# Camera quadcopter for hobby beginners

**Who and why**
- Teenagers and adults buying a first drone that films. They want the look of a professional film craft, ready to fly from the box.

**What it is**
- A four-rotor drone with a 2-megapixel camera that tilts in flight and sends live pictures by WiFi.

**Goals**
- 50,000 a year.
- Sells at about 80 dollars; parts and labour at most 25 dollars.
- At most 300 g ready to fly.
- Fits 450 x 450 x 200 mm with propellers on.
- 10 minutes of flight; full thrust twice its weight.
- Camera tilts from 5° up to 55° down.

**Use and abuse**
- Dry weather, air up to 35 °C.
- Stands on a 15° slope.
- Hard landing: 10 N upward on each side of the landing gear.
- A 20 N upward knock at one rotor leaves the frame straight.
- Front and rear can be told apart at dusk.
- No loose wires near the propellers.

**Service**
- Battery changed without tools.
- Propeller, motor and camera changed with a screwdriver, without soldering.

**Must fit**
- Our range's battery: two cells, 7.4 V, 1,200 mAh, 70 x 30 x 15 mm, XT30 power plug, three-pole balance plug.
- Our range's camera unit: sensor board 19.4 x 14.6 mm, WiFi board 19.4 x 32.2 mm, 5 V, 1.2 W.

**Shop and suppliers**
- We assemble, wire, mould and press in house. Regular suppliers cover turned parts, castings, springs, rubber, foam, tube, carbon plate, gears, circuit boards, blow moulding, plating and painting.

**Design reasoning**

**Ten minutes from 8.9 Wh**

The pack decides most of this craft. It holds 7.4 V x 1.2 Ah = 8.9 Wh. If I use 80% of that in ten minutes, I may draw 43 W on average. Hover power falls as rotors grow, so I want large ones. Two rotors side by side, with a gap, must stay inside 450 mm. I take 185 mm propellers on 210 mm centres: 395 mm over the tips each way, and 25 mm between neighbours.

I budget 271 g. I estimate that each rotor then hovers at 4,400 rpm on 8 mN m, and that 6,300 rpm on 17 mN m lifts twice that weight.

A brushless motor could turn such a propeller directly, but four of them need four speed controllers, and 25 dollars won't stretch to that. A 12 x 20 mm coreless brushed motor needs one transistor. It can't drive the propeller directly: its peak is about 3.9 mN m. So I gear it, 11 teeth to 56 at module 0.4, a ratio of 5.09 on 13.4 mm centres. At the rotor that gives 11 mN m continuous and 20 at peak. The motors are bought in two senses of rotation, with pinion and lead fitted.

**An H of tubes**

An X of four straight arms needs no joints out on the arms, but it brings four angled roots into a narrow body above the battery. An H brings in two, held by one clamp, and leaves nose and tail free. Its price is two tees, and a knock at one rotor twists its arm.

Moulded booms would save drilling. But a solid 12 mm ABS rod weighs 119 g/m against 30 g/m for an aluminium tube with a 0.3 mm wall, and is still more than five times as soft. So arms and booms are 12 mm 6063-T6 tube, sawn and drilled. The arms rise 14°, which gives the film-craft stance and lifts the booms 26 mm above the point where the arms' axes meet. The wires run inside.

Now the 20 N knock. It bends the boom with 20 N x 94 mm = 1.9 N m at the tee's screw holes, about 70 MPa. It twists the arm with 20 N x 105 mm = 2.1 N m. The arm's wall is 0.5 mm because that torque leaves through peg holes: at the root, two 4 mm pegs on a 12 mm circle take 175 N each, 88 MPa on the tube's edge and 14 MPa of shear in the ABS. But the same 88 MPa presses on the side of the ABS peg, which yields at about 65 or less, so the tube's edge would dent it. The root's cross screw sees about 20 x 97 / 21.5 = 90 N, or about 7 MPa on its 2.5 mm of full thread. At the pod, the clamp pries open about its inboard end, and its two screws together hold 20 x 44 / 15.5 = 57 N.

**The rotor pod**

One glass-filled nylon carrier holds the motor's seat, the shaft's tower and the upper half of the boom clamp, so a single tool fixes the gear centres. Filled nylon also stands the motor's heat and the bushes' oil. Two bought bronze bushes, 22 mm apart between centres, guide a stainless shaft. Lift passes from the propeller's cross screw through the shaft's head and the gear's hub into the lower bush. The acetal gear sits on two flats, with only 0.04 mm of press.

A propeller of the wrong hand would flip the craft at take-off. So the shaft's tip has a flat at 45° to the cross screw, and the hub a face to match; the other hand's shaft and propeller are mirrored. A wrong propeller either sits 2 mm too high or has its screw hole a quarter turn off, and its screw can't go in. That costs a second type of shaft.

An ABS base closes the pod from below and is the other half of the boom clamp. A hood covers the motor without touching it, with windows open to the rotor's wash. A fairing carries the lamp's lens: red in front, blue behind.

**A body that stays open until it is wired**

A moulded tub would save screws, but its walls would hide the plugs under the flight board. I use two stamped aluminium side plates, 0.46 mm thick and 34 mm apart, with moulded deck and tray between them. The sides stay open while the four looms are plugged in. At 100,000 plates a year, a compound die that pierces and blanks in one stroke is worth its cost. Tabs locate the mouldings and 1.7 mm thread-forming screws hold them, so there are no inserts to buy.

The battery bay is 72 x 31 x 16.5 mm. Foam pads hold the pack and let it swell. The door slides down at the rear and latches with a snap. The canopy is two ABS halves.

The flight board floats between O-rings on four posts. Its controller limits each motor to 3 A, the rating of the loom's plugs. With 0.5 A for the rest, that is 12.5 A under a 15 A fuse. It stops all four if one stays at 3 A for half a second on less than two thirds of the pack's voltage. That is a blocked rotor, whose motor takes only 3 A x 0.8 ohm = 2.4 V of the 7.4; at full thrust a motor needs nearly all of it. It also stops all four if, before it lifts off, the craft leans 5° further from level than it stood when the motors started. On level ground that is well short of the 19° at which it might tip, and about 40° before a blade reaches the ground; on a 15° slope it comes at 20°, which may be too late. Motor and lamp wires run in one loom per pod through arm and boom, and end in connectors. Slack in the boom lets the motor's socket be drawn out.

**Landing gear and camera**

Each skid is one nylon moulding that can spring aside. Its 10 N acts 41 mm outside the keel, so it pulls each of its two screws with about 10 x 41 / 8.3 / 2 = 25 N. The TPE feet stand 109 mm apart across the craft and 108.5 mm fore and aft. The rear pair stands only 47 mm behind the arms, with the battery's weight toward it. Even if the centre of mass were as high as the booms, 131 mm, the craft would tip only at about 19°.

The camera hangs between the skids, in a two-part ABS case on four rubber dampers. A bought 4.3 g servo tilts it. About 10 g at 20 mm asks 2 mN m, or 14 in a hard landing, against 20 mN m rated. The case's lowest corner stays more than 13 mm above the floor as it swings.

**Assembly and repair**

Arms are clamped to the deck first, then the board and looms go in, then one side plate, the belly with its camera, and the other plate. Tees and booms follow, then pods, canopy, skids and propellers. A pip in each pod's base holds the shaft up while its propeller is screwed on.

A propeller comes off with one screw. A motor takes five: propeller, two in the pod and two in the hood. The camera unplugs and unscrews from outside.

**Check against the brief**

- Mass, 300 g: missed. My piece-by-piece sum is about 311 g, against my 271 g budget. At least 11 g must come out of the canopy and pod mouldings, but not out of the boom clamps, which have yet to pass the knock; how thin the other walls can go has to be worked out.
- Thrust, twice the weight: missed. The 542 gf at 6,300 rpm is 1.7 times 311 g. At 300 g the motors must turn the rotors at about 6,630 rpm for 600 gf, on 18.8 of their 20 mN m; whether the pack's voltage allows that has to be tested. Each motor then draws about 2.5 A x 18.8 / 17 = 2.8 A, so near the 3 A limit that current alone can't show a blocked rotor; that is why the controller's stop looks at the voltage too.
- Flight time, 10 minutes: missed by a hair. The estimated 35 W is for 271 g; at 311 g it's about 35 x (311 / 271)^1.5 = 43 W, and 80% of the pack lasts 9.9 minutes. At 300 g it would last 10.4, to be tested.
- Size: met, 395 x 395 x 175 mm.
- Tilt: met, 10° up to 65° down.
- Landing, 10 N a side: met by calculation; the skid's struts see roughly 10 MPa, and moist nylon yields at about 40. A drop test follows.
- Knock, 20 N: not shown, and the root's pegs speak against it. Tubes and screws hold by the sums above; 6063-T6 stands about 170 MPa. The pegs would hold to about 28 N on one pod in shear, but at 20 N they may already be dented and the frame twist. They must be larger or of metal, unless the clamp's friction proves to carry enough of the torque. The moulded clamps aren't worked out either; that comes first, then the test.
- Slope, 15°: met, about 19°.
- Dry air at 35 °C: to be tested. The motor can's temperature is unknown. Nothing is sealed.
- Front and rear at dusk: met by lens colour; the distance is to be tested.
- Wires near propellers: met. The leads outside the frame, under the chin and at the tail, stay more than 30 mm below the blades.
- Battery without tools: met. Screwdriver repairs: met. The shaft's flat refuses a propeller of the wrong hand, but nothing stops a user fitting a motor of the wrong sense, or swapping two shafts while two pods are open for new motors, after which each takes only the wrong propeller. The craft then tips at take-off, and the controller stops all four once it leans 5° further than it stood; whether that is soon enough to keep it from falling over, above all on a slope, has to be tested. On a 15° slope the stop's 20° lies past the 19° of tipping, so the controller needs a lower limit there.
- Battery and camera unit: both fit, the pack in the bay above, the boards in a case that is 20 x 38 x 15.5 mm inside.
- 50,000 a year: served by moulding, stamping and sawn tube.
- Cost: not costed; parts and labour have to be added up against the 25 dollars. Brushed motors, bought modules and thread-forming screws serve it.

The model that follows doesn't have the lighter mouldings yet. Please don't release it before mass, thrust and flight time are met, pegs and stop are settled, and the cost is known.

design.py (build123d, millimetres) builds the pieces and their assembly, and ends with product, the parts list, where each made piece names the folder of its shop programs. Its other words: bodies: what moves as one, the first standing still; joins: how the copies of a body hold; joints: a tree, each at 0 in the pose drawn; holds_by: the pair that keeps a setting, or hand, or load; stops: copies that meet at the end of a range; couples: gears, screws, belts and cables; cables: drawn only; order: each copy with the way it comes from, and how far; show: about six seconds of the product at work; yearly: how many are made in a year; spec: the ratings, loads, sizes and flows of such a product; drives: what moves each axis; tools: tool points with their payload; balances: it walks, flies, swims or balances. Part 1 of 3:

FILE: design.py
"""Camera quadcopter: an H of aluminium tubes, four geared rotor pods, a plate fuselage under a canopy, and a tilting camera."""

import math
from functools import cache

from build123d import *


# The nose points to -Y and the craft's left to +X. Fuselage pieces have their origin where the arms' axes meet,
# pod pieces where rotor shaft and boom axis cross (+Y inboard), camera pieces on the tilt axis.

# ---- Layout
ROTOR_X, ROTOR_Y = 105, 105
BODY_Z = 105
ARM_RISE = 14
ARM_SLOPE = math.tan(math.radians(ARM_RISE))
ARM_REACH = ROTOR_X / math.cos(math.radians(ARM_RISE))
BOOM_Z = BODY_Z + ROTOR_X * ARM_SLOPE
TILT_Y, TILT_Z = 4, 45.5
TILT_UP, TILT_DOWN = 10, 65
# name: side, end, blade angle, hand (1 turns anticlockwise from above)
ROTORS = {"front left": (1, -1, 47, -1), "front right": (-1, -1, -47, 1), "rear right": (-1, 1, 36, -1), "rear left": (1, 1, -35, 1)}

# ---- Mouldings and their 1.7 mm thread-forming screws
WALL, DRAFT, LIGHT_DRAFT = 1.0, 1.0, 0.6
SCREW_D, PILOT_D, CLEAR_D, HEAD_ROOM_D = 1.7, 1.35, 1.9, 3.6
BOSS_D, SUNK_BOSS_D = 3.8, 5.5
TIP_ROOM = 0.6
SMALL_SCREW_D, SMALL_PILOT_D, SMALL_CLEAR_D, SMALL_HEAD_ROOM_D = 1.4, 1.1, 1.5, 3.0
SHORT, MEDIUM, LONG, CROSS_LENGTH = 5, 6, 8, 18  # screw lengths

# ---- Tubes and tees
TUBE_D, BOOM_WALL, ARM_WALL = 12, 0.3, 0.5
TUBE_R = TUBE_D / 2
SLEEVE_R, BEAD_R, BEAD_W = 7.1, 7.7, 1.5
POD_PEG_D, ARM_PEG_D, PEG_PLAY, PEG_H = 3, 4, 0.2, 1.2  # the arm's pegs bear 3 N m, or 28 N on one pod
WIRE_HOLE_D = 8
CLAMP_GAP = 0.2  # between the halves of each tube clamp, so that its screws squeeze the tube
ARM_START, ARM_GAP = 8, 7.2  # from the craft's centre, and short of the boom's axis
ARM_LENGTH = round(ARM_REACH - ARM_START - ARM_GAP, 1)
ARM_TEE_PEGS = (11.5, 18.5)  # from the boom's axis
ROOT_PIN_X, ROOT_PIN_SEAT = 29.5, 7.9  # the cross screw through each arm's root
ROOT_PEG_X, ROOT_PEG_BASE = 21, 6.75
TEE_HALF, TEE_STEM = 25, 23
TEE_PIN_Y, TEE_PIN_TOP, TEE_PIN_SEAT = 11, 9.7, -8.3
TEE_LUG_AT, TEE_LUG_OFF, TEE_LUG_D, TEE_LUG_W = 17, 8.7, 4.2, 2.4
TEE_SEAT, TEE_PLAY, TEE_RIBS, TEE_RIB_D = 6, 0.2, 6, 1.8  # crush ribs grip the boom

# ---- Rotor drive
MODULE, PINION_TEETH, GEAR_TEETH, SHIFT = 0.4, 11, 56, 0.35
PINION_BACKLASH, GEAR_BACKLASH = 0.02, 0.1
CENTRES = MODULE * (PINION_TEETH + GEAR_TEETH) / 2
RATIO = GEAR_TEETH / PINION_TEETH
MOTOR_D, MOTOR_LENGTH, MOTOR_Z, MOTOR_NOSE_D, MOTOR_NOSE_H, SPINDLE_D = 12, 20, -4, 4, 1, 1.5
MOTOR_TAG_X, MOTOR_TAG_Y, MOTOR_TAG_Z = 1.1, 6.9, 15
PINION_Z, PINION_W = -10, 3.6
GEAR_Z, GEAR_W, GEAR_RIM_R, GEAR_WEB, GEAR_SPOKES = -9.5, 2.5, 9.3, 1.2, 6
GEAR_HUB_D, GEAR_HUB_Z, GEAR_THRUST_D, GEAR_GRIP = 7.6, -10.5, 5.4, 0.04
BUSH_D, BUSH_BORE, BUSH_LENGTH, BUSH_SEAT, BUSH_CHAMFER = 6, 3, 3, 2.7, 0.15
BUSH_PRESS = 0.04  # a light press, as filled nylon bears no more
SHAFT_D, SHAFT_TOP, SHAFT_CHAMFER, SHAFT_HEAD_D, SHAFT_HEAD_H, SHAFT_FLATS = 2.96, 33, 0.3, 5.4, 1.8, 4
SHAFT_KEY, SHAFT_KEY_Z = 0.7, 30.5  # the flat on its tip, from the axis, and where it starts; it admits only propellers of its own hand
END_PLAY = 0.1
PRESS, PLUG_GRIP, MOULD_PLAY, GLUE_GAP = 0.095, 0.04, 0.2, 0.04
MOTOR_GRIP, LEAD_IN = 2.5, 0.3

# ---- Pod
POD_PLAN = [(12.4, 5), (12.4, 16), (11.2, 29), (8.9, 44)]  # half width, distance inboard
POD_END = POD_PLAN[-1][1]
BOOM_END, POD_PEG_Y = 25, 30.5
BOOM_LENGTH = 2 * (ROTOR_Y - BOOM_END)
DECK_T, DECK_R, DECK_EAR_X = 1.2, 11, 12.35  # its ears steady the fairing
TOWER_D, TOWER_TOP, TOWER_BOTTOM, TOWER_BORE = 8.6, 19.5, -5.1, 5.4
SOCKET_D, SOCKET_TOP = 14.3, 5.8
NECK_RIB_X, RIB_T = 4.4, 1.8
SADDLE_START, COLLAR_START, COLLAR_R = 23.5, 31, 8.5
POD_SCREW_X, POD_SCREW_Y, POD_SCREW_SEAT = 8.3, 28.5, -3.5
WIRE_SLOT_W, PLUG_NOTCH_H = 4.2, 1.8
WIRE_HOOKS, HOOK_W, HOOK_DROP, HOOK_ROOM = [(4.1, -0.6), (4.6, 5.2)], 2, 3.2, 2  # they keep the lamp's wires above the gear
BASE_DEPTH, BASE_END_DEPTH, BASE_ROUND, BASE_DRAFT, TONGUE_Y, TONGUE_W = 13, 10.5, 2.5, 1.5, -7.5, 15
LEG_PROFILE = [(TONGUE_Y, -12.5), (5, -12.5), (29.5, -10.9), (29.5, -11.6), (24.6, -13.2), (1.5, -38.9), (-4.6, -38.9)]  # its tip backs the fairing's foot
LEG_WINDOW = [(-5.4, -14.4), (21.8, -13.4), (0.4, -37.2), (-2.9, -37.2)]
LEG_W = 5.6
TONGUE_T, TONGUE_END, TONGUE_CHEEK = 1.8, 11, [(5.1, -9.4), (3.5, -10.4), (-2, -11.6)]
SHAFT_REST_D = 2  # a pip under the shaft's head keeps the cross hole at the screw's height while the propeller is off
BASE_VENT_AT, BASE_VENT = (7.4, 17.8), (12, 3)  # cooling slots under the motor
FAIRING_SCREW_X, FAIRING_SCREW_Z, FAIRING_LUG_T = 5.2, -17, 1.2
DRUM_R, DRUM_TOP, DRUM_ROUND = 10.6, 17.8, 3
CAGE_R, CAGE_TOP, SKIRT_R, SKIRT_TOP, DUCT_W, DUCT_END = 7.8, 17.3, 9.4, 7.5, 7, 22.8
VENT_ANGLES, VENT_W, VENT_R, VENT_Z = (-90 - 30, -90 + 30, 0, 180), 4.6, 7.8, 14.6
WINDOW_ANGLES, WINDOW_ARC, WINDOW_R = (-12, 38, 142, 192), 30, 3.8
HOOD_SCREW_R, HOOD_SCREW_ANGLES = 7.9, (-30, -150)
# Fairing sections: height, front, half width of the front, half width and place of the knee in the side wall
FAIRING_ROWS = [(-12, -17.5, 9.5, 13.2, -4), (-16.5, -16.6, 9.2, 12.4, -4), (-22, -14.6, 8.4, 11.3, -3.6),
                (-30, -10.8, 7.3, 9.7, -2.8), (-36, -7.7, 6.4, 8.4, -2), (-42, -4.4, 5.6, 7.2, -1.2)]
FAIRING_FRONT, FAIRING_TOP, FAIRING_BACK, FAIRING_FLARE = FAIRING_ROWS[0][1], 12, 12, 2.5
FAIRING_SIDE = [(-19, 11.6), (4.8, 7.4), (4.8, -11), (3.5, -12.8), (1, -13.2), (1.2, -34), (2.2, -36.4), (4.2, -37.5), (9.8, -38.2), (10.3, -43), (-19, -43)]
FAIRING_BOTTOM, TOE_X, TOE_ROOT = -40.7, (1, 6), 3.5
FAIRING_FLOOR = 1.6
NOTCH_X, NOTCH_W, NOTCH_Z = 4, 2.2, 8.4
LENS_W, LENS_H, LENS_Z, LENS_PROUD, LENS_FLANGE = 11.5, 17.4, -2.3, 2.5, 0.8
LAMP_W, LAMP_H, LAMP_T, LAMP_Y = 13, 15, 0.8, -13.8
LAMP_SOCKET_AT, LAMP_KEY, LAMP_KEY_HOLE_D = (4.4, -0.6), 1.1, 1.7

# ---- Propeller
HUB_D, HUB_Z, HUB_PARTING, HUB_TOP = 10, 27, 33, 36.2
NECK_D, NECK_Z = 5.4, 20.2
CROSS_SCREW_Z, CROSS_SCREW_SEAT = 29.2, 3.5
CAP_TOP = 43.8
CAP_BORE, CAP_BEAD, SPIGOT_H, SPIGOT_BORE, SPIGOT_FLOOR, SPRUE_D = 8, 0.2, 2, 5.8, 35.2, 2.6  # a ring bead, 5% of the bore
# Blade sections: radius, leading edge, trailing edge, their heights, thickness
BLADE_ROWS = [(3, 2.6, -3.0, 35, 32.4, 2.4), (7, 4.2, -4.6, 34.9, 30.9, 2.1), (12, 5.4, -8, 34.1, 29.1, 1.7), (17, 6.3, -12.5, 33.9, 27.4, 1.5),
              (22, 7, -15, 33.9, 26.6, 1.35), (30, 7.4, -14.8, 34, 27, 1.25), (45, 7.3, -12.8, 34.1, 28.5, 1.1), (60, 6.6, -10.2, 34.3, 30.3, 1.0),
              (75, 5.3, -7.2, 34.5, 32.1, 0.9), (85, 3.9, -4.8, 34.6, 33.3, 0.9), (90, 2.5, -3, 34.6, 33.9, 0.9), (92.5, 0.9, -1.2, 34.5, 34.25, 0.9)]
BLADE_EDGE, BLADE_CAMBER = 0.7, 0.04  # edge thickness

# ---- Fuselage
PLATE_X, PLATE_T = 17, 0.46
PLATE_OUTLINE = [(45, 25), (45, -31), (14, -31), (10.5, -21.5), (-5, -22), (-20, -22.5), (-39, -23.3), (-54, -10.5), (-54, 12), (-46, 18.2),
                 (-31, 23.5), (-17, 31), (-6, 33.8), (5, 33.8), (10, 30), (24, 26)]
PLATE_WINDOWS = [
    [(-29.5, -4), (-17.5, -4.2), (-15, -3), (-11, -3), (-8.5, -4.6), (12.5, -4.6), (12.5, 13), (6, 18.5), (-9, 17.5), (-29.5, 15)],
    [(12.5, 19.5), (2.5, 22.5), (-10.5, 21), (-11.5, 27), (10, 27)],
    [(-16, -8.3), (-31, -8), (-34, -17.5), (-20, -18.5), (-16, -15.5)],
    [(-39, -9.8), (-44, -8.3), (-48.8, -10.5), (-47.5, -13.5), (-43.7, -16), (-39.5, -14)],
    [(17.5, -21), (37, -20.5), (37, -8), (17.5, -9)],
    [(19.5, -28.8), (35, -29), (35, -25.8), (19.5, -25.4)],
    [(17, 1), (28, 1), (28, 17), (17, 22)],
    [(32, 1), (37, 1), (37, 16), (32, 16)]]
LOUVRE, LOUVRE_Y, LOUVRE_Z, LOUVRE_PITCH, LOUVRES = [(3.4, 1.9), (-2.8, 2.8), (-3.4, -1.7), (2.8, -2.6)], -46.6, 4, 7.6, 3
PLATE_SLOTS, PLATE_SLOT_SIZE = [(-34.7, 4.5), (-34.7, 12.5)], (5.5, 3)
PLATE_CORNER = 0.8
DECK_SCREWS, TRAY_SCREWS = [(-34.5, -3.5), (-13, -5.4), (14.7, -3.5), (41, -3.5)], [(-37, -19.8), (17, -27.5), (41, -27.5)]
CANOPY_TOP_SCREW, CANOPY_LOW_SCREW, NOSE_SCREW = (-6.5, 31), (12, -35.5), (-41, 16.3)
BRIDGE_SPAN, BRIDGE_WINDOW = 10, (17, 5)  # from the canopy's screw to the bridge's own
DECK_TABS_Y, TRAY_TABS_Y, TAB_W, TAB_PROUD = (-35, 41), (15.4, 41), 3, 0.3  # they locate deck and tray in the side plates
SIDE_BOSS_LENGTH = 6.2
SPACER_D, SPACER_BORE = 4, 1.4
BAY_W, BAY_FRONT, BAY_BACK, BAY_FLOOR, BAY_ROOF = 31, -28, 45, -24, -7.5  # 72 x 31 x 16.5 inside the door's ribs
BAY_LEAD_IN, BATTERY_PAD, ROOF_PAD, ROOF_PAD_AT = 2.6, (20, 7, 3), (5, 20, 2), (11, 18)
BATTERY = (30, 70, 15)  # 2S 1200 mAh pack
FRAME_FRONT = -39
ROOT_REACH, CLAMP_SCREW_X, CLAMP_SCREW_Y, CLAMP_SEAT, CLAMP_LUG_T = 35, 11.5, 9.4, 4, 3
CLAMP_LUG_W = 5
WELL_X, WELL_Y, WELL_REACH = 7, 4.2, 9.5
DECK_WINDOWS = [(-22.5, 15, 25), (22.5, 15, 27)]  # place, width, length
FLANGE_T, FLANGE_H = 1.5, 6.5
BOARD_W, BOARD_FRONT, BOARD_BACK, BOARD_Z, BOARD_T, BOARD_CORNER, BOARD_HOLE_D = 29, -36, 48.5, 19, 1.0, 1.5, 2.1
BOARD_POSTS = [(x, y) for y in (-26.5, 34.5) for x in (-11, 11)]
POST_D, POST_SPIGOT_D, POST_HOLE_D, ORING_CORD, ORING_FITTED, SCREW_FLANGE = 5, 3, 3.5, 1, 0.8, (5, 0.4)
POST_RIB_H = 4.5
KEEL_X, KEEL_FRONT, KEEL_BACK, KEEL_Z = 13.5, -19, 15.5, -42
KEEL_RIB_TOP = -26.5
TRAY_WALLS, TRAY_STOP_H, TRAY_WINDOWS = [(-35.5, 19, 7), (19, BAY_BACK, 3)], 9, [(28.5, 26, 18), (-33.2, 17, 7.5)]
DOOR_T, DOOR_X, DOOR_TOP, DOOR_LIFT, DOOR_NOTCH, DOOR_NOTCH_Z = 1.2, 16.6, -4.5, 3.2, (-1, 8.5), -18.5
DOOR_TABS_X, DOOR_TAB_W, DOOR_TAB_H, SILL_X, SILL_REACH = (-1.5, 9.5), 5, 1.8, 13.5, 3.5
DOOR_RIBS_X, DOOR_RIB_H, DOOR_EAR_X, KEEPER_X, KEEPER_T, KEEPER_H = (-14.2, -3.2, 11), 1, 14.8, 12.8, 1.4, 2.5
LATCH_X, LATCH_W, LATCH_ROOT, LATCH_BARB, LATCH_SLIT = -8.8, 4.6, -13, 0.7, 1.1
HOLDER_AT, HOLDER_JAW_H = (13.3, -17.4), 3.5  # for the balance plug
# Canopy sections: place; top; crest of the spine (x, z); fullness of the flank; side wall (x, top, bottom); chin (x, z)
CANOPY_ROWS = [
    (-81, 8.5, 5.5, 7.3, 0, 7.3, 4, -3.5, 5.5, -6.5),
    (-74, 13.8, 7, 12.3, 0, 10.5, 6.5, -6.5, 7.5, -11),
    (-68, 17.5, 7.8, 15.6, -0.3, 13.3, 8.5, -9, 8.5, -14.5),
    (-61, 21.5, 8.3, 19.4, -0.7, 16.5, 10.5, -12.5, 10, -18.5),
    (-55, 24.8, 8.7, 22.5, -1, 18.9, 13.3, -16, 11, -21.8),
    (-47, 29.5, 9, 26.9, -1.1, 19, 18.8, -21, 12.5, -26),
    (-40, 35.3, 9, 32.4, -1.4, 19, 21.8, -25.5, 14, -30),
    (-33, 41.7, 9.3, 38.7, -1.8, 19, 24.6, -29, 14.5, -33),
    (-26, 44.8, 9.8, 42, -1.8, 19, 28, -32, 14.8, -35.8),
    (-17, 46.3, 10.5, 43.6, -1.4, 19.1, 32.8, -35, 15, -39),
    (-5, 46.5, 11.3, 44, -1.3, 19.1, 35.2, -39.3, 15, -43.3),
    (1, 46.1, 14.3, 43.7, 1.4, 20.3, 34.8, -41.5, 15, -45.5),
    (12, 45, 14, 42.6, 1.2, 20.3, 33.3, -43, 15, -47),
    (28, 42.4, 13.5, 40.1, 0.6, 20, 30.3, -43, 15, -47),
    (46, 38.6, 13, 36.4, 1.0, 19.6, 28.3, -43, 14, -47),
    (58, 35.6, 11.5, 33.8, 1.0, 18, 26.3, -43, 12, -47),
    (67, 32.4, 8.5, 30.9, 0.8, 14, 24.5, -43, 9, -47),
    (73, 28, 5, 27.1, 0.4, 8, 22.5, -43, 5.5, -47)]
CANOPY_ENDS = [(-80.5, 17), (-75, -15), (-75, -55), (72, -55), (72, 60), (-80.5, 60)]
CANOPY_OPENING = [(80, 21), (60, 21), (42, 22.5), (23, 22.5), (10, 28), (-1, 27.2), (-10.5, 26.8), (-12.5, 31), (-18, 30.2), (-32, 22.6), (-46, 17), (-53.3, 11.2),
                  (-53.3, -10), (-39.5, -22.4), (-8, -26.7), (6, -27.1), (11, -31.2), (15.6, -33), (15.6, -39.5), (8.5, -39.5), (7.8, -34.1), (-24, -33.8), (-25, -60), (80, -60)]
CANOPY_WALL, CANOPY_LIP_R, CANOPY_END_DRAFT, CANOPY_LEAN = 1.15, 2, 4, 2.5
CANOPY_VENTS = [((43, 29.5), (20, 29), 1.3, 15), ((-67.5, 0.7), (-74.5, 1.8), 1.1, 7)]  # ends, width, and the X that each is cut from
CANOPY_RING_D, CANOPY_RING_X, CANOPY_SEAT_X = 6.2, 20.8, 18.6
CANOPY_PADS, CANOPY_PAD_D = [(PLATE_X + PLATE_T, 21, 24.6), (PLATE_X + PLATE_T, 40, 23.9), (KEEL_X, -16.5, -30)], 2  # rest on side plate and keel
CANOPY_SEAM_SCREWS, CANOPY_SEAM_SEAT = [(-63, 1), (38, 34.8)], 1.5

# ---- Skids: nylon, so that they spring aside under a knock
SKID_SCREWS_Y, SKID_SCREW_Z, SKID_SEAT, SKID_BAR = (-9, 5), 68.7, 3, (-12.5, 8.4, 62, 76.5)
SKID_TONGUE_T = 1.8  # at the bar's top, behind the canopy
SKID_OUTER, SKID_INNER = [(56.8, 13), (43.3, 41.5), (17.3, 66.8)], [(53.2, 13), (40, 39), (17.3, 61)]  # three points on each arc
STRUTS = [[(-40.5, 11), (-19.5, 42), (-6.5, 68)], [(-18.5, 11), (1.5, 40), (6.2, 68)], [(9.5, 11), (0.8, 42), (-7.5, 68)], [(20.5, 11), (11.5, 40), (5.5, 68)]]
STRUT_W, STRUT_CROWN_R, RAIL_NOSE_R = 4.4, 3.2, 3
RAIL_X, RAIL_Y, RAIL_Z, RAIL_TOP, RAIL_END_TOP = (52.5, 58.5), (-67, 57.5), 4.8, 14, 10.5
RAIL_WALL, RAIL_RIBS = 1.2, (-39, -17, 15)
FOOT_X, FEET_Y, FOOT_SIZE, FOOT_CHAMFER, FOOT_TOP = 54.5, (-61.5, 47), (11.5, 14), 2.4, 4.7
FOOT_TAB, FOOT_BARB, FOOT_CATCH_Z = (3, 7, 3.2), 0.8, 3.1  # barbed all round

# ---- Camera and its mount
CASE_W, CASE_FRONT, CASE_BACK, CASE_BOTTOM, CASE_TOP, CASE_ROUND = 22, -17, 23, -28, -10.5, 2.5
LENS_AXIS_Z, HOLDER_W, HOLDER_H, BARREL_D = -19.5, 13, 11, 8
SENSOR_Y, SENSOR_SIZE = -13, (19.4, 14.6, 1)
WIFI_Z, WIFI_SIZE, WIFI_SHIELD, WIFI_SOCKET_X = -20.6, (19.4, 32.2, 1), (12, 12, 1.8), 5.4
CASE_SCREWS, CASE_SEAT, CASE_RIB_X = [(-6, -24.3), (19.2, -14.3)], 1.5, 7.6
CASE_LEAD, CASE_PLUG_WINDOW = (-6, -18), (7, 4)
CASE_VENT_W, CASE_VENT_X, ROOF_VENTS_Y, FLOOR_VENTS_Y, REAR_VENTS_Z = 1.5, 7, (9, 11.7, 14.4), (1, 3.7, 6.4, 9.1, 11.8, 14.5, 17.2), (-19.5, -22.5)
CASE_BEAD, CASE_BEAD_Z, CASE_BEAD_H, CASE_PIP = (34, 0.8), -21.8, 0.3, (6, -22.6, 3)
EAR_X, EAR_R, EAR_FOOT, EAR_T, PIVOT_D = 9.8, 3.9, 14, 1.6, 3
SERVO_X, SERVO_Y, SERVO_T, SERVO_TOP = (-8.4, 6.6), (-15.3, 4.3), 8.2, 8.4
SERVO_TAB_X, SERVO_TAB_T, SERVO_HOLES = 3, 1, (-17.2, 6.2)
HORN_X, HORN_T, HORN_HUB_D, HORN_LENGTH, HORN_W = 9, 1.4, 5, 7.5, 3
MOUNT_W, MOUNT_Y, MOUNT_T, BRACKET_Z, DAMPER_PLATE_Z = 21.4, (-19.2, 11), 1.2, 5.2, 11.8
DAMPERS = [(x, y) for y in (-15.5, 7.5) for x in (-7.5, 7.5)]
DAMPER_D, DAMPER_NECK_D, DAMPER_FLANGE_D, DAMPER_FLANGE_T = 6.2, 3, 4.6, 0.9
MOUNT_SCREWS_Y = (-15.5, 6)

# ---- Plugs and places on the flight board
XT30_X, XT30_SIZE, XT30_PITCH = 4, (10.2, 5.2), 5  # XT30PW-M connector
XT30_PLUS, XT30_MINUS = XT30_X + XT30_PITCH / 2, XT30_X - XT30_PITCH / 2  # its plus lies at the square end, its minus at the chamfered one
XT30_SOCKET, XT30_LEGS, XT30_LUGS, XT30_LUG_PITCH = 9.1, 13.1, 3.1, 11  # from its mouth
XT30_MOUTH, XT30_PLUG, BATTERY_LEAD_Z = 1.3, 7, -11.5
BALANCE_PLUG, BALANCE_PITCH, BALANCE_Z = (9.8, 6, 4), 2.5, -14.5  # XH connector
SOCKET_T, SOCKET_H, SOCKET_END, PLUG_PROUD = 3.2, 4.2, 1.5, 1.5  # keyed wire-to-board connectors
SIGNAL, LAMP, LOOM, MOTOR_LEAD = (3, 1.25), (2, 1.25), (4, 1.5), (2, 1.5)  # their poles and pitch
INLINE_Y, INLINE_LENGTH, GROMMET_D, GROMMET_T, GROMMET_WAY = 25.5, 8, 12, 3, (1.7, 1)  # the motor's connector in the boom's mouth
SIGNAL_X, SIGNAL_Y = 4, -32.5
LOOM_X, LOOM_Y = 6.5, {-1: 15, 1: 21.6}  # the sockets of the front and the rear pods
SWITCH_AT, SWITCH_SIZE, SWITCH_LEVER, SWITCH_TRAVEL = (-8.6, BOARD_BACK - 5), (8.6, 4.4, 4.7), (2, 4), 2  # OS102011MA1Q
RADIO_AT, RADIO_SIZE, AERIAL = (0, -28.5), (12, 1.8, 9), (0.8, 20)
BARO_AT, BARO_SIZE, BARO_FOAM, FOAM_CORNER = (-10.5, -19), (2.5, 2, 0.95), (5, 5, 3), 1

UP, DOWN, LEFT, RIGHT, AFT, FORE = (0, 0, 1), (0, 0, -1), (1, 0, 0), (-1, 0, 0), (0, 1, 0), (0, -1, 0)


# ======================================================================== features that recur

def tan(degrees):
    return math.tan(math.radians(degrees))


def polar(radius, degrees):
    return radius * math.cos(math.radians(degrees)), radius * math.sin(math.radians(degrees))


def both_sides(half):
    """A closed outline from its half at +X."""
    return [*half, *((-x, y) for x, y in reversed(half) if x)]


def span(u0, u1, v0, v1):
    """The corners of a rectangle."""
    return [(u0, v0), (u1, v0), (u1, v1), (u0, v1)]


def draw(builder, amount, draft=DRAFT, mode=Mode.ADD):
    """Extrudes the last sketch with draft: it narrows as it leaves its plane, or widens if draft is negative."""
    for face, plane in zip(builder.pending_faces, builder.pending_face_planes):
        way = plane.z_dir * math.copysign(1, amount)
        solid = Solid.extrude(face, way * abs(amount))
        walls = [f for f in solid.faces() if abs(f.normal_at().dot(way)) < 0.5]
        add(solid.draft(walls, Plane(plane.origin, z_dir=way), draft), mode=mode)
    builder.pending_faces, builder.pending_face_planes = [], []


def pin(at, way, d, length, draft=0):
    """A round solid, d across at its root."""
    plane = Plane(at, z_dir=way)
    return Solid.make_cone(d / 2, d / 2 - length * tan(draft), length, plane) if draft else Solid.make_cylinder(d / 2, length, plane)


def boss(at, way, d, length, draft=LIGHT_DRAFT):
    add(pin(at, way, d, length, draft))


def bore(at, way, d, depth, draft=0):
    add(pin(at, way, d, depth, draft), mode=Mode.SUBTRACT)


def peg(at, way, d, length):
    """A peg that clocks a tube, with a lead-in at its tip."""
    boss(at, way, d, length - LEAD_IN, 0)
    boss(Vector(at) + Vector(way) * (length - LEAD_IN), way, d, LEAD_IN, 45)


def plate_tab(y, z):
    """A tongue on a 1 mm floor at z, which enters a slot of the side plate at +X."""
    tip = PLATE_X + PLATE_T + TAB_PROUD
    end = [(PLATE_X - WALL, TAB_W / 2), (tip - LEAD_IN, TAB_W / 2), (tip, TAB_W / 2 - LEAD_IN)]
    with BuildSketch(Plane.XY.offset(z)) as tab:
        Polygon(*((x, y - v) for x, v in end), *((x, y + v) for x, v in reversed(end)))
    add(Solid.extrude(tab.sketch.face(), (0, 0, WALL)))


def pilot(at, way, depth):
    """A drafted pilot hole for a thread-forming screw."""
    bore(at, way, PILOT_D + depth * tan(LIGHT_DRAFT), depth, LIGHT_DRAFT)


def rib_boss(at, way, length, foot_z, depth):
    """A lying screw boss that stands on a floor at foot_z (or hangs from it), so that it draws along Z."""
    plane = Plane(at, x_dir=Vector(UP).cross(Vector(way)), z_dir=way)
    rise = foot_z - at[2]
    with BuildSketch(plane) as outline:
        Circle(BOSS_D / 2)
        Polygon(*both_sides([(BOSS_D / 2, 0), (BOSS_D / 2 + abs(rise) * tan(2 * DRAFT), rise)]))
    end = Plane(Vector(at) + Vector(way) * length, z_dir=Vector(way) - Vector(UP) * math.copysign(tan(DRAFT), rise))
    add(Solid.extrude(outline.sketch.face(), Vector(way) * (length + 1)).split(end, Keep.BOTTOM))
    bore(at, way, PILOT_D, depth)


def even(rows, count):
    """Rows at even steps, on curves that pass through the given ones and never overshoot them."""
    steps = [math.hypot(b[0] - a[0], max(abs(v - u) for u, v in zip(a[1:], b[1:]))) for a, b in zip(rows, rows[1:])]
    rates = [[(v - u) / h for u, v in zip(a, b)] for a, b, h in zip(rows, rows[1:], steps)]
    slopes = [rates[0], *([2 * p * q / (p + q) if p * q > 0 else 0 for p, q in zip(a, b)] for a, b in zip(rates, rates[1:])), rates[-1]]
    out = []
    for i in range(count):
        s, k = i * sum(steps) / (count - 1), 0
        while k < len(steps) - 1 and s > steps[k]:
            s, k = s - steps[k], k + 1
        t, h = s / steps[k], steps[k]
        out.append([(1 + 2 * t) * (1 - t) ** 2 * a + t * (1 - t) ** 2 * h * p + t * t * (3 - 2 * t) * b + t * t * (t - 1) * h * q
                    for a, b, p, q in zip(rows[k], rows[k + 1], slopes[k], slopes[k + 1])])
    return out


def teeth(count, shift, backlash):
    """The face of an involute spur wheel, 20 degrees pressure angle, with a tooth on +X."""
    pitch_r = MODULE * count / 2
    base_r, root_r, tip_r = pitch_r * math.cos(math.radians(20)), pitch_r - MODULE * (1.25 - shift), pitch_r + MODULE * (1 + shift)
    involute = lambda r: math.tan(a := math.acos(min(base_r / r, 1))) - a
    half = lambda r: math.degrees((MODULE * (math.pi / 2 + 2 * shift * tan(20)) - backlash) / (2 * pitch_r) + involute(pitch_r) - involute(r))
    radii = [root_r + (tip_r - root_r) * k / 4 for k in range(5)]
    with BuildSketch() as wheel:
        with BuildLine():
            for k in range(count):
                a, b = 360 * k / count, 360 * (k + 1) / count
                Spline(*(polar(r, a - half(r)) for r in radii))
                RadiusArc(polar(tip_r, a - half(tip_r)), polar(tip_r, a + half(tip_r)), -tip_r)
                Spline(*(polar(r, a + half(r)) for r in reversed(radii)))
                RadiusArc(polar(root_r, a + half(root_r)), polar(root_r, b - half(root_r)), -root_r)
        make_face()
    return wheel.sketch


# ======================================================================== tubes and tees

def make_boom():
    """Along Y; its tee's arm lies toward -X and ARM_RISE below. The tee's screws form their thread in both its walls, so they leave no play and cannot squash it."""
    with BuildPart() as boom:
        with BuildSketch(Plane.XZ):
            Circle(TUBE_R)
            Circle(TUBE_R - BOOM_WALL, mode=Mode.SUBTRACT)
        extrude(amount=BOOM_LENGTH / 2, both=True)
        for end in (-1, 1):
            bore((0, end * TEE_PIN_Y, TUBE_D), DOWN, PILOT_D, 2 * TUBE_D)
            bore((0, end * (ROTOR_Y - POD_PEG_Y), 0), UP, POD_PEG_D + PEG_PLAY, TUBE_D)
        bore((0, 0, 0), (-1, 0, -ARM_SLOPE), WIRE_HOLE_D, TUBE_D)
    return boom.part


ROOT_PIN_WAY = Vector(ARM_SLOPE, 0, 1).normalized()
ROOT_HOLES = [(Vector(x / ROOT_PIN_WAY.Z, 0, 0), d) for x, d in ((ROOT_PIN_X, CLEAR_D), (ROOT_PEG_X, ARM_PEG_D + PEG_PLAY))]


def make_cross_arm():
    """Along X from the craft's centre."""
    with BuildPart() as arm:
        with BuildSketch(Plane.YZ.offset(ARM_START)):
            Circle(TUBE_R)
            Circle(TUBE_R - ARM_WALL, mode=Mode.SUBTRACT)
        extrude(amount=ARM_LENGTH)
        for at, d in ROOT_HOLES:
            bore(at - ROOT_PIN_WAY * TUBE_D, ROOT_PIN_WAY, d, 2 * TUBE_D)
        for along in ARM_TEE_PEGS:
            bore((ARM_REACH - along, -TUBE_D, 0), AFT, ARM_PEG_D + PEG_PLAY, 2 * TUBE_D)
    return arm.part


def on_stem(along, off=0, y=0):
    """A point of the tee: so far down its arm, and so far above the arm's axis."""
    return Rot(0, -ARM_RISE, 0) * Pos(-along, y, off)


TEE_LUGS = [on_stem(TEE_LUG_AT, off).position for off in (TEE_LUG_OFF, -TEE_LUG_OFF)]
STEM_WAY = on_stem(1).position


@cache
def tee_room():
    """The seats of boom and arm, and the looms' way between them."""
    with BuildPart() as room:
        boss((0, TEE_HALF - TEE_SEAT, 0), AFT, TUBE_D + TEE_PLAY, TEE_SEAT, 0)
        boss((0, TEE_HALF - TEE_SEAT, 0), FORE, TUBE_D + TEE_PLAY, TEE_HALF - TEE_SEAT, -LIGHT_DRAFT)
        for k in range(TEE_RIBS):
            x, z = polar((TUBE_D - PRESS - TEE_PLAY + TEE_RIB_D) / 2, (k + 0.5) * 360 / TEE_RIBS)
            bore((x, TEE_HALF - TEE_SEAT, z), AFT, TEE_RIB_D, TEE_SEAT)
            bore((x, TEE_HALF - TEE_SEAT, z), FORE, TEE_RIB_D, 1.5, 15)
        boss((0, 0, 0), AFT, TUBE_D - PRESS, TEE_HALF, 0)
        boss(on_stem(ARM_GAP).position, STEM_WAY, TUBE_D, TEE_STEM - ARM_GAP, 0)
        boss((0, 0, 0), STEM_WAY, WIRE_HOLE_D + 1, ARM_GAP, 0)
    return room.part


def tee_lug_w(threaded):
    return MEDIUM - TEE_LUG_W + TIP_ROOM if threaded else TEE_LUG_W


def tee_half(threaded):
    """The half at +Y: a sleeve round the boom, and half a sleeve round the arm."""
    with BuildPart() as tee:
        with BuildSketch(Plane(on_stem(0))):
            Polygon((0, 0), (0, SLEEVE_R - 0.1), (BEAD_W + 0.6 - TEE_STEM, SLEEVE_R - 0.1), (BEAD_W - TEE_STEM, BEAD_R), (-TEE_STEM, BEAD_R), (-TEE_STEM, 0))
        revolve(axis=Axis((0, 0, 0), STEM_WAY))
        split(bisect_by=Plane.XZ, keep=Keep.BOTTOM)
        with BuildSketch():
            Polygon((0, 0), (SLEEVE_R, 0), (SLEEVE_R, TEE_HALF - BEAD_W - 0.6), (BEAD_R, TEE_HALF - BEAD_W), (BEAD_R, TEE_HALF), (0, TEE_HALF))
        revolve(axis=Axis.Y)
        boss((0, TEE_PIN_Y, 0), UP, SUNK_BOSS_D + 0.3, TEE_PIN_TOP, DRAFT)
        boss((0, TEE_PIN_Y, 0), DOWN, SUNK_BOSS_D + 0.3, TEE_PIN_TOP, DRAFT)
        for lug, way in zip(TEE_LUGS, (1, -1)):
            with BuildSketch(Plane.XZ):
                with Locations((lug.X, lug.Z)):
                    Circle(TEE_LUG_D / 2)
                    Polygon(*both_sides([(TEE_LUG_D / 2, 0), (TEE_LUG_D / 2 + 0.2, -way * 4)]))
            extrude(amount=-tee_lug_w(threaded))
            bore(lug, AFT, PILOT_D if threaded else CLEAR_D, tee_lug_w(threaded))
        add(tee_room(), mode=Mode.SUBTRACT)
        for along in ARM_TEE_PEGS:
            peg(on_stem(along, y=TUBE_R + 0.3).position, FORE, ARM_PEG_D, PEG_H + 0.3)
        bore((0, TEE_PIN_Y, 0), UP, PILOT_D, TEE_PIN_TOP)
        bore((0, TEE_PIN_Y, 0), DOWN, CLEAR_D, TEE_PIN_TOP)
        bore((0, TEE_PIN_Y, TEE_PIN_SEAT), DOWN, HEAD_ROOM_D, TEE_PIN_TOP)
        split(bisect_by=Plane.XZ.offset(-CLAMP_GAP / 2), keep=Keep.BOTTOM)
    return tee.part


def make_tee_threaded_half():
    return tee_half(True)


def make_tee_plain_half():
    with BuildPart() as tee:
        add(tee_half(False))
        mirror(about=Plane.XZ, mode=Mode.REPLACE)
    return tee.part


# ======================================================================== rotor pod

HOOD_SCREWS = [polar(HOOD_SCREW_R, angle) for angle in HOOD_SCREW_ANGLES]
POD_SCREWS = [(side * POD_SCREW_X, POD_SCREW_Y) for side in (-1, 1)]
BASE_FLOOR = Plane((0, POD_PLAN[0][1], -BASE_DEPTH), z_dir=(0, BASE_END_DEPTH - BASE_DEPTH, POD_END - POD_PLAN[0][1]))
BUSH_PROUD = BUSH_LENGTH - BUSH_SEAT
GEAR_HUB_TOP = TOWER_BOTTOM - BUSH_PROUD - END_PLAY


@cache
def hook_rooms():
    """The inside of each wire hook, and the window above it in the deck."""
    with BuildPart() as rooms:
        for x, y in WIRE_HOOKS:
            with BuildSketch(Plane.XZ.offset(-y)):
                lip = x + WALL + HOOK_ROOM
                Polygon((x + WALL, WALL - HOOK_DROP), (lip, WALL - HOOK_DROP), (lip, -WALL), (lip + WALL, -WALL), (lip + WALL, DECK_T), (x + WALL, DECK_T))
            extrude(amount=HOOK_W / 2, both=True)
    return rooms.part


def make_motor_carrier():
    """Deck, shaft tower, motor socket, and the upper saddle of the boom clamp; filled nylon bears the motor's heat and the bushes' oil."""
    with BuildPart() as carrier:
        with BuildSketch():
            Polygon(*both_sides(POD_PLAN))
            Circle(DECK_R)
            Polygon(*span(-DECK_EAR_X, DECK_EAR_X, 0.5, POD_PLAN[0][1]))
            Polygon(*span(-BOSS_D / 2 - 0.1, BOSS_D / 2 + 0.1, LAMP_Y, 0))
        extrude(amount=DECK_T)
        boss((0, 0, 0), UP, TOWER_D, TOWER_TOP)
        boss((0, 0, 0), DOWN, TOWER_D, -TOWER_BOTTOM)
        boss((0, CENTRES, 0), UP, SOCKET_D, SOCKET_TOP, DRAFT)
        boss((0, CENTRES, 0), DOWN, SOCKET_D, -TOWER_BOTTOM, DRAFT)
        # a web from tower to socket, and two ribs from socket to saddle
        for height in (TOWER_BOTTOM + 0.5, SOCKET_TOP - 0.1):
            with BuildSketch():
                Polygon(*span(-RIB_T / 2, RIB_T / 2, TOWER_D / 2 - 0.5, CENTRES))
            draw(carrier, height)
        with BuildSketch():
            for x in (-NECK_RIB_X, NECK_RIB_X):
                Polygon(*span(x - RIB_T / 2, x + RIB_T / 2, CENTRES + 2, BOOM_END - 0.2))
        draw(carrier, SOCKET_TOP - 0.1, LIGHT_DRAFT)
        with BuildSketch():
            Polygon((0, SADDLE_START + 0.3), (SLEEVE_R, SADDLE_START + 0.6), (SLEEVE_R, COLLAR_START), (COLLAR_R, COLLAR_START + 1),
                    (COLLAR_R, POD_END - 0.9), (COLLAR_R - 0.6, POD_END - 0.3), (0, POD_END - 0.05))
        revolve(axis=Axis((0, 0, 0), FORE), revolution_arc=180)
        for x, y in POD_SCREWS:
            boss((x, y, 0), UP, BOSS_D, POD_SCREW_SEAT + LONG + TIP_ROOM + WALL)
            pilot((x, y, 0), UP, POD_SCREW_SEAT + LONG + TIP_ROOM)
        # boss and key for the lamp board, and hooks for its wires
        rib_boss((0, LAMP_Y, LENS_Z), AFT, SIDE_BOSS_LENGTH, 0, SHORT - LAMP_T + TIP_ROOM)
        with BuildSketch():
            Polygon(*span(-LAMP_KEY / 2, LAMP_KEY / 2, LAMP_Y - LAMP_T, LAMP_Y))
        extrude(amount=LAMP_KEY)
        with BuildSketch():
            for x, y in WIRE_HOOKS:
                Polygon(*span(x, x + 2 * WALL + HOOK_ROOM, y - HOOK_W / 2, y + HOOK_W / 2))
        extrude(amount=-HOOK_DROP)
        add(hook_rooms(), mode=Mode.SUBTRACT)
        # boom seat and peg
        add(pin((0, BOOM_END - 1, 0), AFT, TUBE_D, POD_END).split(Plane((0, BOOM_END, TUBE_R), z_dir=(0, 1, -tan(DRAFT)))), mode=Mode.SUBTRACT)
        with BuildSketch():
            Polygon((0, COLLAR_START + 2), (COLLAR_R - 1.1, COLLAR_START + 2.3), (COLLAR_R - 1.1, POD_END - 2), (0, POD_END - 1.7))
        revolve(axis=Axis((0, 0, 0), FORE), revolution_arc=180, mode=Mode.SUBTRACT)
        peg((0, POD_PEG_Y, TUBE_R + 0.3), DOWN, POD_PEG_D, PEG_H + 0.3)
        # bush seats, 3 x 6 bushes
        bore((0, 0, 0), UP, TOWER_BORE - 0.4, TOWER_TOP, -LIGHT_DRAFT)
        bore((0, 0, 0), DOWN, TOWER_BORE - 0.4, -TOWER_BOTTOM, -LIGHT_DRAFT)
        for z, way in ((TOWER_TOP, DOWN), (TOWER_BOTTOM, UP)):
            bore((0, 0, z), way, BUSH_D - BUSH_PRESS, BUSH_SEAT)
            bore((0, 0, z), way, BUSH_D + LEAD_IN, 2 * LEAD_IN, 30)
        # motor seat with a lead-in, and the slot for the motor's lead and plug
        bore((0, CENTRES, MOTOR_Z), UP, MOTOR_D - PRESS, MOTOR_GRIP)
        bore((0, CENTRES, MOTOR_Z + MOTOR_GRIP), UP, MOTOR_D - PRESS, SOCKET_TOP - MOTOR_Z, -LIGHT_DRAFT)
        bore((0, CENTRES, SOCKET_TOP), DOWN, MOTOR_D + 0.6, 0.6, 30)
        bore((0, CENTRES, MOTOR_Z), DOWN, PINION_TEETH * MODULE + 2.2, -TOWER_BOTTOM)
        with BuildSketch(Plane.XY.offset(MOTOR_Z)):
            Polygon(*span(-WIRE_SLOT_W / 2, WIRE_SLOT_W / 2, CENTRES, SADDLE_START - 0.2))
        draw(carrier, SOCKET_TOP - MOTOR_Z, -DRAFT, Mode.SUBTRACT)
        with BuildSketch():
            Polygon(*span(-WIRE_SLOT_W / 2, WIRE_SLOT_W / 2, SADDLE_START - 0.5, BOOM_END + 0.5))
        draw(carrier, PLUG_NOTCH_H, DRAFT, Mode.SUBTRACT)
        for x, y in HOOD_SCREWS:
            bore((x, y, 0), UP, CLEAR_D, DECK_T)
    return carrier.part


@cache
def pod_tub(wall=0):
    """The pod base's outside, or with a wall its inside, running on past the tongue's end."""
    with BuildPart() as tub:
        with BuildSketch():
            Polygon(*both_sides([(POD_PLAN[0][0], 2 * TONGUE_Y), *POD_PLAN[1:]]))
            if wall:
                offset(amount=-wall, kind=Kind.INTERSECTION)
        draw(tub, -2 * BASE_DEPTH, BASE_DRAFT)
        split(bisect_by=BASE_FLOOR.offset(wall))
        fillet(tub.faces().sort_by(Axis.Z)[0].edges().sort_by(Axis.Y)[1:], BASE_ROUND - wall)
    return tub.part


@cache
def pod_leg():
    """An open triangle between two drafted flanks."""
    with BuildPart() as leg:
        with BuildSketch(Plane.XY.offset(-BASE_END_DEPTH)):
            Polygon(*span(-LEG_W / 2, LEG_W / 2, 2 * TONGUE_Y, POD_END))
        draw(leg, FAIRING_BOTTOM, LIGHT_DRAFT)
        with BuildSketch(Plane.YZ):
            Polygon(*LEG_PROFILE)
            Polygon(*LEG_WINDOW, mode=Mode.SUBTRACT)
        extrude(amount=LEG_W, both=True, mode=Mode.INTERSECT)
    return leg.part


def make_pod_base():
    """A tub under the gears, with the lower saddle of the boom clamp and the pod's open leg."""
    with BuildPart() as base:
        add(pod_tub())
        add(pod_tub(WALL), mode=Mode.SUBTRACT)
        with BuildSketch(Plane.YZ):
            # the tub's sides run out under the gear as cheeks of the tongue
            Polygon((3 * TONGUE_Y, 0), (POD_PLAN[0][1] + 0.3, 0), *TONGUE_CHEEK, (TONGUE_CHEEK[-1][0] + 0.3, -2 * BASE_DEPTH), (3 * TONGUE_Y, -2 * BASE_DEPTH))
        extrude(amount=POD_END, both=True, mode=Mode.SUBTRACT)
        with BuildSketch(Plane.XY.offset(-BASE_DEPTH)):
            root = POD_PLAN[0][0] - BASE_ROUND - 0.5
            Polygon(*both_sides([(TONGUE_W / 2, TONGUE_Y), (TONGUE_W / 2, TONGUE_Y + 2), (root, TONGUE_CHEEK[-1][0] + 1), (root, TONGUE_END - 2), (LEG_W, TONGUE_END)]))
        extrude(amount=TONGUE_T)
        with BuildSketch(Plane.YZ):
            lug_bottom = FAIRING_SCREW_Z - 2.6
            Polygon((TONGUE_Y, -BASE_DEPTH), (TONGUE_Y + FAIRING_LUG_T + 0.05, -BASE_DEPTH), (TONGUE_Y + FAIRING_LUG_T - 0.03, lug_bottom), (TONGUE_Y, lug_bottom))
        extrude(amount=TONGUE_W / 2, both=True)
        add(pod_leg())
        bore((0, 0, TONGUE_T - BASE_DEPTH), DOWN, GEAR_HUB_D + 1, 0.5)
        boss((0, 0, TONGUE_T - BASE_DEPTH), DOWN, SHAFT_REST_D, WALL, -DRAFT)
        with BuildSketch(Plane.XY.offset(-BASE_DEPTH)):
            with Locations(*((side * BASE_VENT_AT[0], BASE_VENT_AT[1]) for side in (-1, 1))):
                SlotOverall(*BASE_VENT, rotation=90)
        extrude(amount=2 * WALL + 0.5, mode=Mode.SUBTRACT)
        for x, y in POD_SCREWS:
            add(pin((x, y, 0), DOWN, SUNK_BOSS_D - 0.2, BASE_DEPTH, -LIGHT_DRAFT) & pod_tub(WALL / 2))
        with BuildSketch(Plane.XY.offset(-BASE_END_DEPTH - WALL / 2)):
            with Locations((0, POD_SCREW_Y)):
                Rectangle(2 * POD_SCREW_X, 1.2)
        draw(base, BASE_END_DEPTH, LIGHT_DRAFT)
        bore((0, BOOM_END, 0), AFT, TUBE_D, POD_END)
        for x, y in POD_SCREWS:
            bore((x, y, 0), DOWN, CLEAR_D, BASE_DEPTH)
            bore((x, y, POD_SCREW_SEAT), DOWN, HEAD_ROOM_D - 0.1, BASE_DEPTH, -LIGHT_DRAFT)
        for side in (-1, 1):
            bore((side * FAIRING_SCREW_X, TONGUE_Y, FAIRING_SCREW_Z), AFT, CLEAR_D, 2 * FAIRING_LUG_T)
        split(bisect_by=Plane.XY.offset(-CLAMP_GAP), keep=Keep.BOTTOM)
    return base.part


@cache
def hood_cage(wall=0):
    """The cage round the motor, with the duct for its wires."""
    with BuildPart() as cage:
        with BuildSketch(Plane.XY.offset(DECK_T)):
            with Locations((0, CENTRES)):
                Circle(CAGE_R - wall)
        draw(cage, CAGE_TOP - DECK_T - wall, LIGHT_DRAFT)
        fillet(cage.edges().group_by(Axis.Z)[-1], 1.4 - wall)
        with BuildSketch(Plane.XY.offset(DECK_T)):
            with Locations((0, (CENTRES + DUCT_END) / 2)):
                RectangleRounded(DUCT_W - 2 * wall, DUCT_END - CENTRES - 2 * wall, 1.6 - wall)
        draw(cage, CAGE_TOP - DECK_T - wall - 0.5, LIGHT_DRAFT)
    return cage.part


@cache
def hood_body(wall=0):
    """The hood's outside, or with a wall its inside."""
    with BuildPart() as hood:
        with BuildSketch(Plane.XY.offset(DECK_T)):
            Circle(DRUM_R - wall)
        draw(hood, DRUM_TOP - DECK_T - wall)
        fillet(hood.edges().group_by(Axis.Z)[-1], DRUM_ROUND - wall)
        boss((0, CENTRES, DECK_T), UP, 2 * (SKIRT_R - wall) + 0.4, SKIRT_TOP - DECK_T - wall, 2 * DRAFT)
        add(hood_cage(wall))
    return hood.part


@cache
def hood_vents():
    with BuildPart() as vents:
        with BuildSketch(Plane.XY.offset(VENT_Z)):
            for angle in VENT_ANGLES:
                with Locations(Rot(0, 0, angle)):
                    Polygon(*span(VENT_R, DRUM_R + 1, -VENT_W / 2, VENT_W / 2))
        draw(vents, TOWER_TOP - VENT_Z, -3)
        boss((0, 0, DRUM_TOP - WALL), UP, TOWER_D - 0.1, 2 * WALL, 0)
    return vents.part


@cache
def hood_windows():
    """They run up the cage's sides and in over its roof, so that the rotor's wash reaches the can."""
    with BuildPart() as windows:
        with BuildSketch(Plane.XY.offset(SKIRT_TOP)):
            for angle in WINDOW_ANGLES:
                with Locations(Pos(0, CENTRES) * Rot(0, 0, angle)):
                    Polygon(*(polar(r, edge * WINDOW_ARC / 2) for r, edge in ((WINDOW_R, 1), (WINDOW_R, -1), (CAGE_R + 0.8, -1), (CAGE_R + 0.8, 1))))
        draw(windows, CAGE_TOP - SKIRT_TOP + 0.2, -LIGHT_DRAFT)
    return windows.part


@cache
def hood_notch():
    """Room for the carrier's ribs."""
    half = NECK_RIB_X + RIB_T / 2 + 2 * MOULD_PLAY
    with BuildPart() as notch:
        with BuildSketch(Plane.XY.offset(DECK_T)):
            Polygon(*span(-half, half, CENTRES + 2, SADDLE_START))
        draw(notch, SOCKET_TOP + MOULD_PLAY - DECK_T, 2 * DRAFT)
    return notch.part

def make_motor_hood():
    """A vented drum round the tower, and an open cage whose roof keeps the motor in without touching it."""
    room_top = DRUM_TOP - WALL
    with BuildPart() as hood:
        add(hood_body())
        add(hood_body(WALL), mode=Mode.SUBTRACT)
        for x, y in HOOD_SCREWS:
            add(pin((x, y, DECK_T), UP, BOSS_D, room_top, -LIGHT_DRAFT) & hood_body(WALL / 2))
            pilot((x, y, DECK_T), UP, LONG)
        add(hood_vents(), mode=Mode.SUBTRACT)
        add([hood_windows(), hood_notch()], mode=Mode.SUBTRACT)
    return hood.part


@cache
def fairing_body(wall=0):
    """The fairing's outside, or with a wall its inside: upright round the lamp, and sweeping in to the foot."""
    rows = even(FAIRING_ROWS, 9)
    sections = []
    for k, (z, front, front_x, knee_x, knee_y) in enumerate(rows):
        above, below = rows[max(k - 1, 0)], rows[min(k + 1, len(rows) - 1)]
        lean = (below[1] - above[1]) / (below[0] - above[0]) if k else 0
        back = FAIRING_BACK + wall
        half = [(front_x - 0.75 * wall, front + wall * math.hypot(1, lean)), (knee_x - 1.03 * wall, knee_y), (knee_x - 1.03 * wall + (back - knee_y) * tan(FAIRING_FLARE), back)]
        sections.append(Face(Wire.make_polygon([(x, y, z) for x, y in both_sides(half)])))
    with BuildPart() as body:
        loft(sections)
        extrude(sections[0], amount=FAIRING_TOP - FAIRING_ROWS[0][0], dir=UP)
        split(bisect_by=Plane((0, 0, FAIRING_BOTTOM + FAIRING_FLOOR * wall / WALL), z_dir=(0, tan(DRAFT), 1)))
    return body.part


@cache
def fairing_outline():
    """The fairing as seen from the side."""
    with BuildPart() as outline:
        with BuildSketch(Plane.YZ):
            Polygon(*FAIRING_SIDE)
        extrude(amount=POD_END / 2, both=True)
    return outline.part


def lens_face(grow=0):
    """The lamp's outline: square above, round below."""
    with BuildSketch() as face:
        with Locations((0, LENS_Z)):
            Rectangle(LENS_W + 2 * grow, LENS_H + 2 * grow)
        fillet(face.vertices().group_by(Axis.Y)[0], LENS_W / 2 - 0.5 + grow)
        fillet(face.vertices().group_by(Axis.Y)[-1], 1.8 + grow)
    return face.sketch


@cache
def fairing_openings():
    with BuildPart() as openings:
        with BuildSketch(Plane.XZ.offset(-FAIRING_FRONT - WALL)):
            add(lens_face(0.1))
            for side in (-1, 1):
                Polygon(*span(side * NOTCH_X - NOTCH_W / 2, side * NOTCH_X + NOTCH_W / 2, NOTCH_Z, FAIRING_TOP))
        extrude(amount=2 * WALL)
        # the floor ends in two toes
        with BuildSketch(Plane.XY.offset(FAIRING_BOTTOM + 2 * WALL)):
            Polygon(*both_sides([(TOE_X[0], TOE_ROOT), (TOE_X[1], FAIRING_BACK)]))
        extrude(amount=-3 * WALL)
    return openings.part


@cache
def fairing_room():
    with BuildPart() as room:
        add(fairing_body(WALL))
        for side in (-1, 1):
            at = (side * FAIRING_SCREW_X, TONGUE_Y, FAIRING_SCREW_Z)
            bore(at, FORE, BOSS_D, TONGUE_Y - FAIRING_FRONT, -LIGHT_DRAFT)
            boss(at, FORE, PILOT_D, SHORT - FAIRING_LUG_T + TIP_ROOM, 0)
    return room.part


def make_pod_fairing():
    with BuildPart() as fairing:
        add(fairing_body())
        add(fairing_room(), mode=Mode.SUBTRACT)
        add(fairing_outline(), mode=Mode.INTERSECT)
        add(fairing_openings(), mode=Mode.SUBTRACT)
    return fairing.part


def make_lamp_lens():
    seat = -FAIRING_FRONT - WALL
    with BuildPart() as lens:
        with BuildSketch(Plane.XZ.offset(seat)):
            add(lens_face())
        draw(lens, WALL + LENS_PROUD, 3)
        fillet(lens.edges().group_by(Axis.Y)[0], 1.1)
        with BuildSketch(Plane.XZ.offset(seat)):
            add(lens_face(LENS_FLANGE))
        extrude(amount=-WALL)
        with BuildSketch(Plane.XZ.offset(seat - WALL)):
            add(lens_face(-WALL))
        draw(lens, LENS_PROUD + WALL - 0.1, 3, Mode.SUBTRACT)
    return lens.part


def make_lamp_board():
    with BuildPart() as board:
        with BuildSketch():
            RectangleRounded(LAMP_W, LAMP_H, BOARD_CORNER)
            Circle(BOARD_HOLE_D / 2, mode=Mode.SUBTRACT)
            with Locations((0, LAMP_KEY / 2 - LENS_Z)):
                Circle(LAMP_KEY_HOLE_D / 2, mode=Mode.SUBTRACT)
        extrude(amount=LAMP_T)
    return board.part


def make_motor_can():
    """Coreless brushed motor, 12 x 20, its mounting face at z = 0 and its spindle downward."""
    with BuildPart() as can:
        with BuildSketch():
            Circle(MOTOR_D / 2)
        extrude(amount=MOTOR_LENGTH)
        chamfer(can.edges().filter_by(GeomType.CIRCLE), 0.3)
        boss((0, 0, 0), DOWN, MOTOR_NOSE_D, MOTOR_NOSE_H, 0)
        with BuildSketch(Plane.XY.offset(MOTOR_TAG_Z - MOTOR_Z)):
            with Locations(*((side * MOTOR_TAG_X, MOTOR_TAG_Y - 0.8) for side in (-1, 1))):
                Rectangle(1.2, 2.8)
        extrude(amount=0.3)
        bore((0, 0, -MOTOR_NOSE_H), UP, SPINDLE_D + 0.04, MOTOR_LENGTH)
    return can.part


def make_motor_spindle():
    with BuildPart() as spindle:
        with BuildSketch(Plane.XY.offset(PINION_Z - MOTOR_Z)):
            Circle(SPINDLE_D / 2)
        extrude(amount=MOTOR_Z - PINION_Z + MOTOR_LENGTH - MOTOR_NOSE_H - END_PLAY)
        chamfer(spindle.edges().filter_by(GeomType.CIRCLE), 0.15)
    return spindle.part


def make_pinion():
    """It comes on the motor, whose maker presses it on before closing the can."""
    with BuildPart() as pinion:
        with BuildSketch():
            add(teeth(PINION_TEETH, SHIFT, PINION_BACKLASH))
            Circle(SPINDLE_D / 2, mode=Mode.SUBTRACT)
        extrude(amount=PINION_W)
    return pinion.part


def make_main_gear():
    with BuildPart() as gear:
        with BuildSketch(Plane.XY.offset(GEAR_Z)):
            add(teeth(GEAR_TEETH, -SHIFT, GEAR_BACKLASH))
            Circle(GEAR_RIM_R, mode=Mode.SUBTRACT)
        extrude(amount=GEAR_W)
        with BuildSketch(Plane.XY.offset(GEAR_Z)):
            Circle(GEAR_RIM_R + 0.3)
            with PolarLocations((GEAR_RIM_R + GEAR_HUB_D / 2) / 2, GEAR_SPOKES):
                Circle(2.1, mode=Mode.SUBTRACT)
        extrude(amount=GEAR_WEB)
        boss((0, 0, GEAR_HUB_Z), UP, GEAR_HUB_D, SHAFT_HEAD_H + 1.2, 0)
        boss((0, 0, GEAR_HUB_TOP), DOWN, GEAR_THRUST_D, GEAR_HUB_TOP - GEAR_Z, 0)
        bore((0, 0, GEAR_HUB_Z), UP, SHAFT_D - GEAR_GRIP, GEAR_HUB_TOP - GEAR_HUB_Z)
        with BuildSketch(Plane.XY.offset(GEAR_HUB_Z)):
            Circle(SHAFT_HEAD_D / 2 + 0.1)
            Rectangle(SHAFT_FLATS + MOULD_PLAY / 2, GEAR_HUB_D, mode=Mode.INTERSECT)
        extrude(amount=SHAFT_HEAD_H, mode=Mode.SUBTRACT)
        bore((0, 0, GEAR_HUB_Z + SHAFT_HEAD_H), UP, SHAFT_D + 2 * LEAD_IN, 2 * LEAD_IN, 45)
    return gear.part


def beside_flat(z, play=0):
    """What the shaft's tip lacks and the propeller's hub fills. It lies at 45 degrees to the cross screw, so that the mirrored hand has it a quarter turn away."""
    with BuildSketch(Plane((0, 0, z), x_dir=(*polar(1, 45), 0), z_dir=UP)) as side:
        Polygon(*span(SHAFT_KEY + play, SHAFT_D, -SHAFT_D, SHAFT_D))
    return Solid.extrude(side.sketch.face(), (0, 0, SHAFT_TOP + 1 - z))


def make_rotor_shaft():
    """Its head has two flats for the gear; the propeller's screw passes through its tip."""
    with BuildPart() as shaft:
        with BuildSketch(Plane.XY.offset(GEAR_HUB_Z)):
            Circle(SHAFT_D / 2)
        extrude(amount=SHAFT_TOP - GEAR_HUB_Z)
        chamfer(shaft.edges().group_by(Axis.Z)[-1], SHAFT_CHAMFER)
        with BuildSketch(Plane.XY.offset(GEAR_HUB_Z)):
            Circle(SHAFT_HEAD_D / 2)
            Rectangle(SHAFT_FLATS, GEAR_HUB_D, mode=Mode.INTERSECT)
        extrude(amount=SHAFT_HEAD_H)
        bore((0, -SHAFT_D, CROSS_SCREW_Z), AFT, SMALL_CLEAR_D, 2 * SHAFT_D)
        add(beside_flat(SHAFT_KEY_Z), mode=Mode.SUBTRACT)
    return shaft.part


def make_reverse_rotor_shaft():
    """For the anticlockwise propeller."""
    with BuildPart() as shaft:
        add(make_rotor_shaft())
        mirror(about=Plane.YZ, mode=Mode.REPLACE)
    return shaft.part


def make_bush():
    with BuildPart() as bush:
        with BuildSketch():
            Circle(BUSH_D / 2)
            Circle(BUSH_BORE / 2, mode=Mode.SUBTRACT)
        extrude(amount=BUSH_LENGTH)
        chamfer(bush.edges().filter_by(GeomType.CIRCLE), BUSH_CHAMFER)
    return bush.part


# ======================================================================== propeller

def blade_line(row, face):
    """Points across a section of the clockwise blade, from leading to trailing edge: face 1 is its back, -1 its underside, 0 its camber line."""
    r, lead, trail, lead_z, trail_z, thick = row
    return [(r, (lead - trail) * t - lead,
             lead_z + (trail_z - lead_z) * t + 4 * BLADE_CAMBER * (lead - trail) * t * (1 - t) + face * (BLADE_EDGE + (thick - BLADE_EDGE) * fullness) / 2)
            for t, fullness in ((0, 0), (0.15, 0.75), (0.35, 1), (0.65, 0.75), (1, 0))]
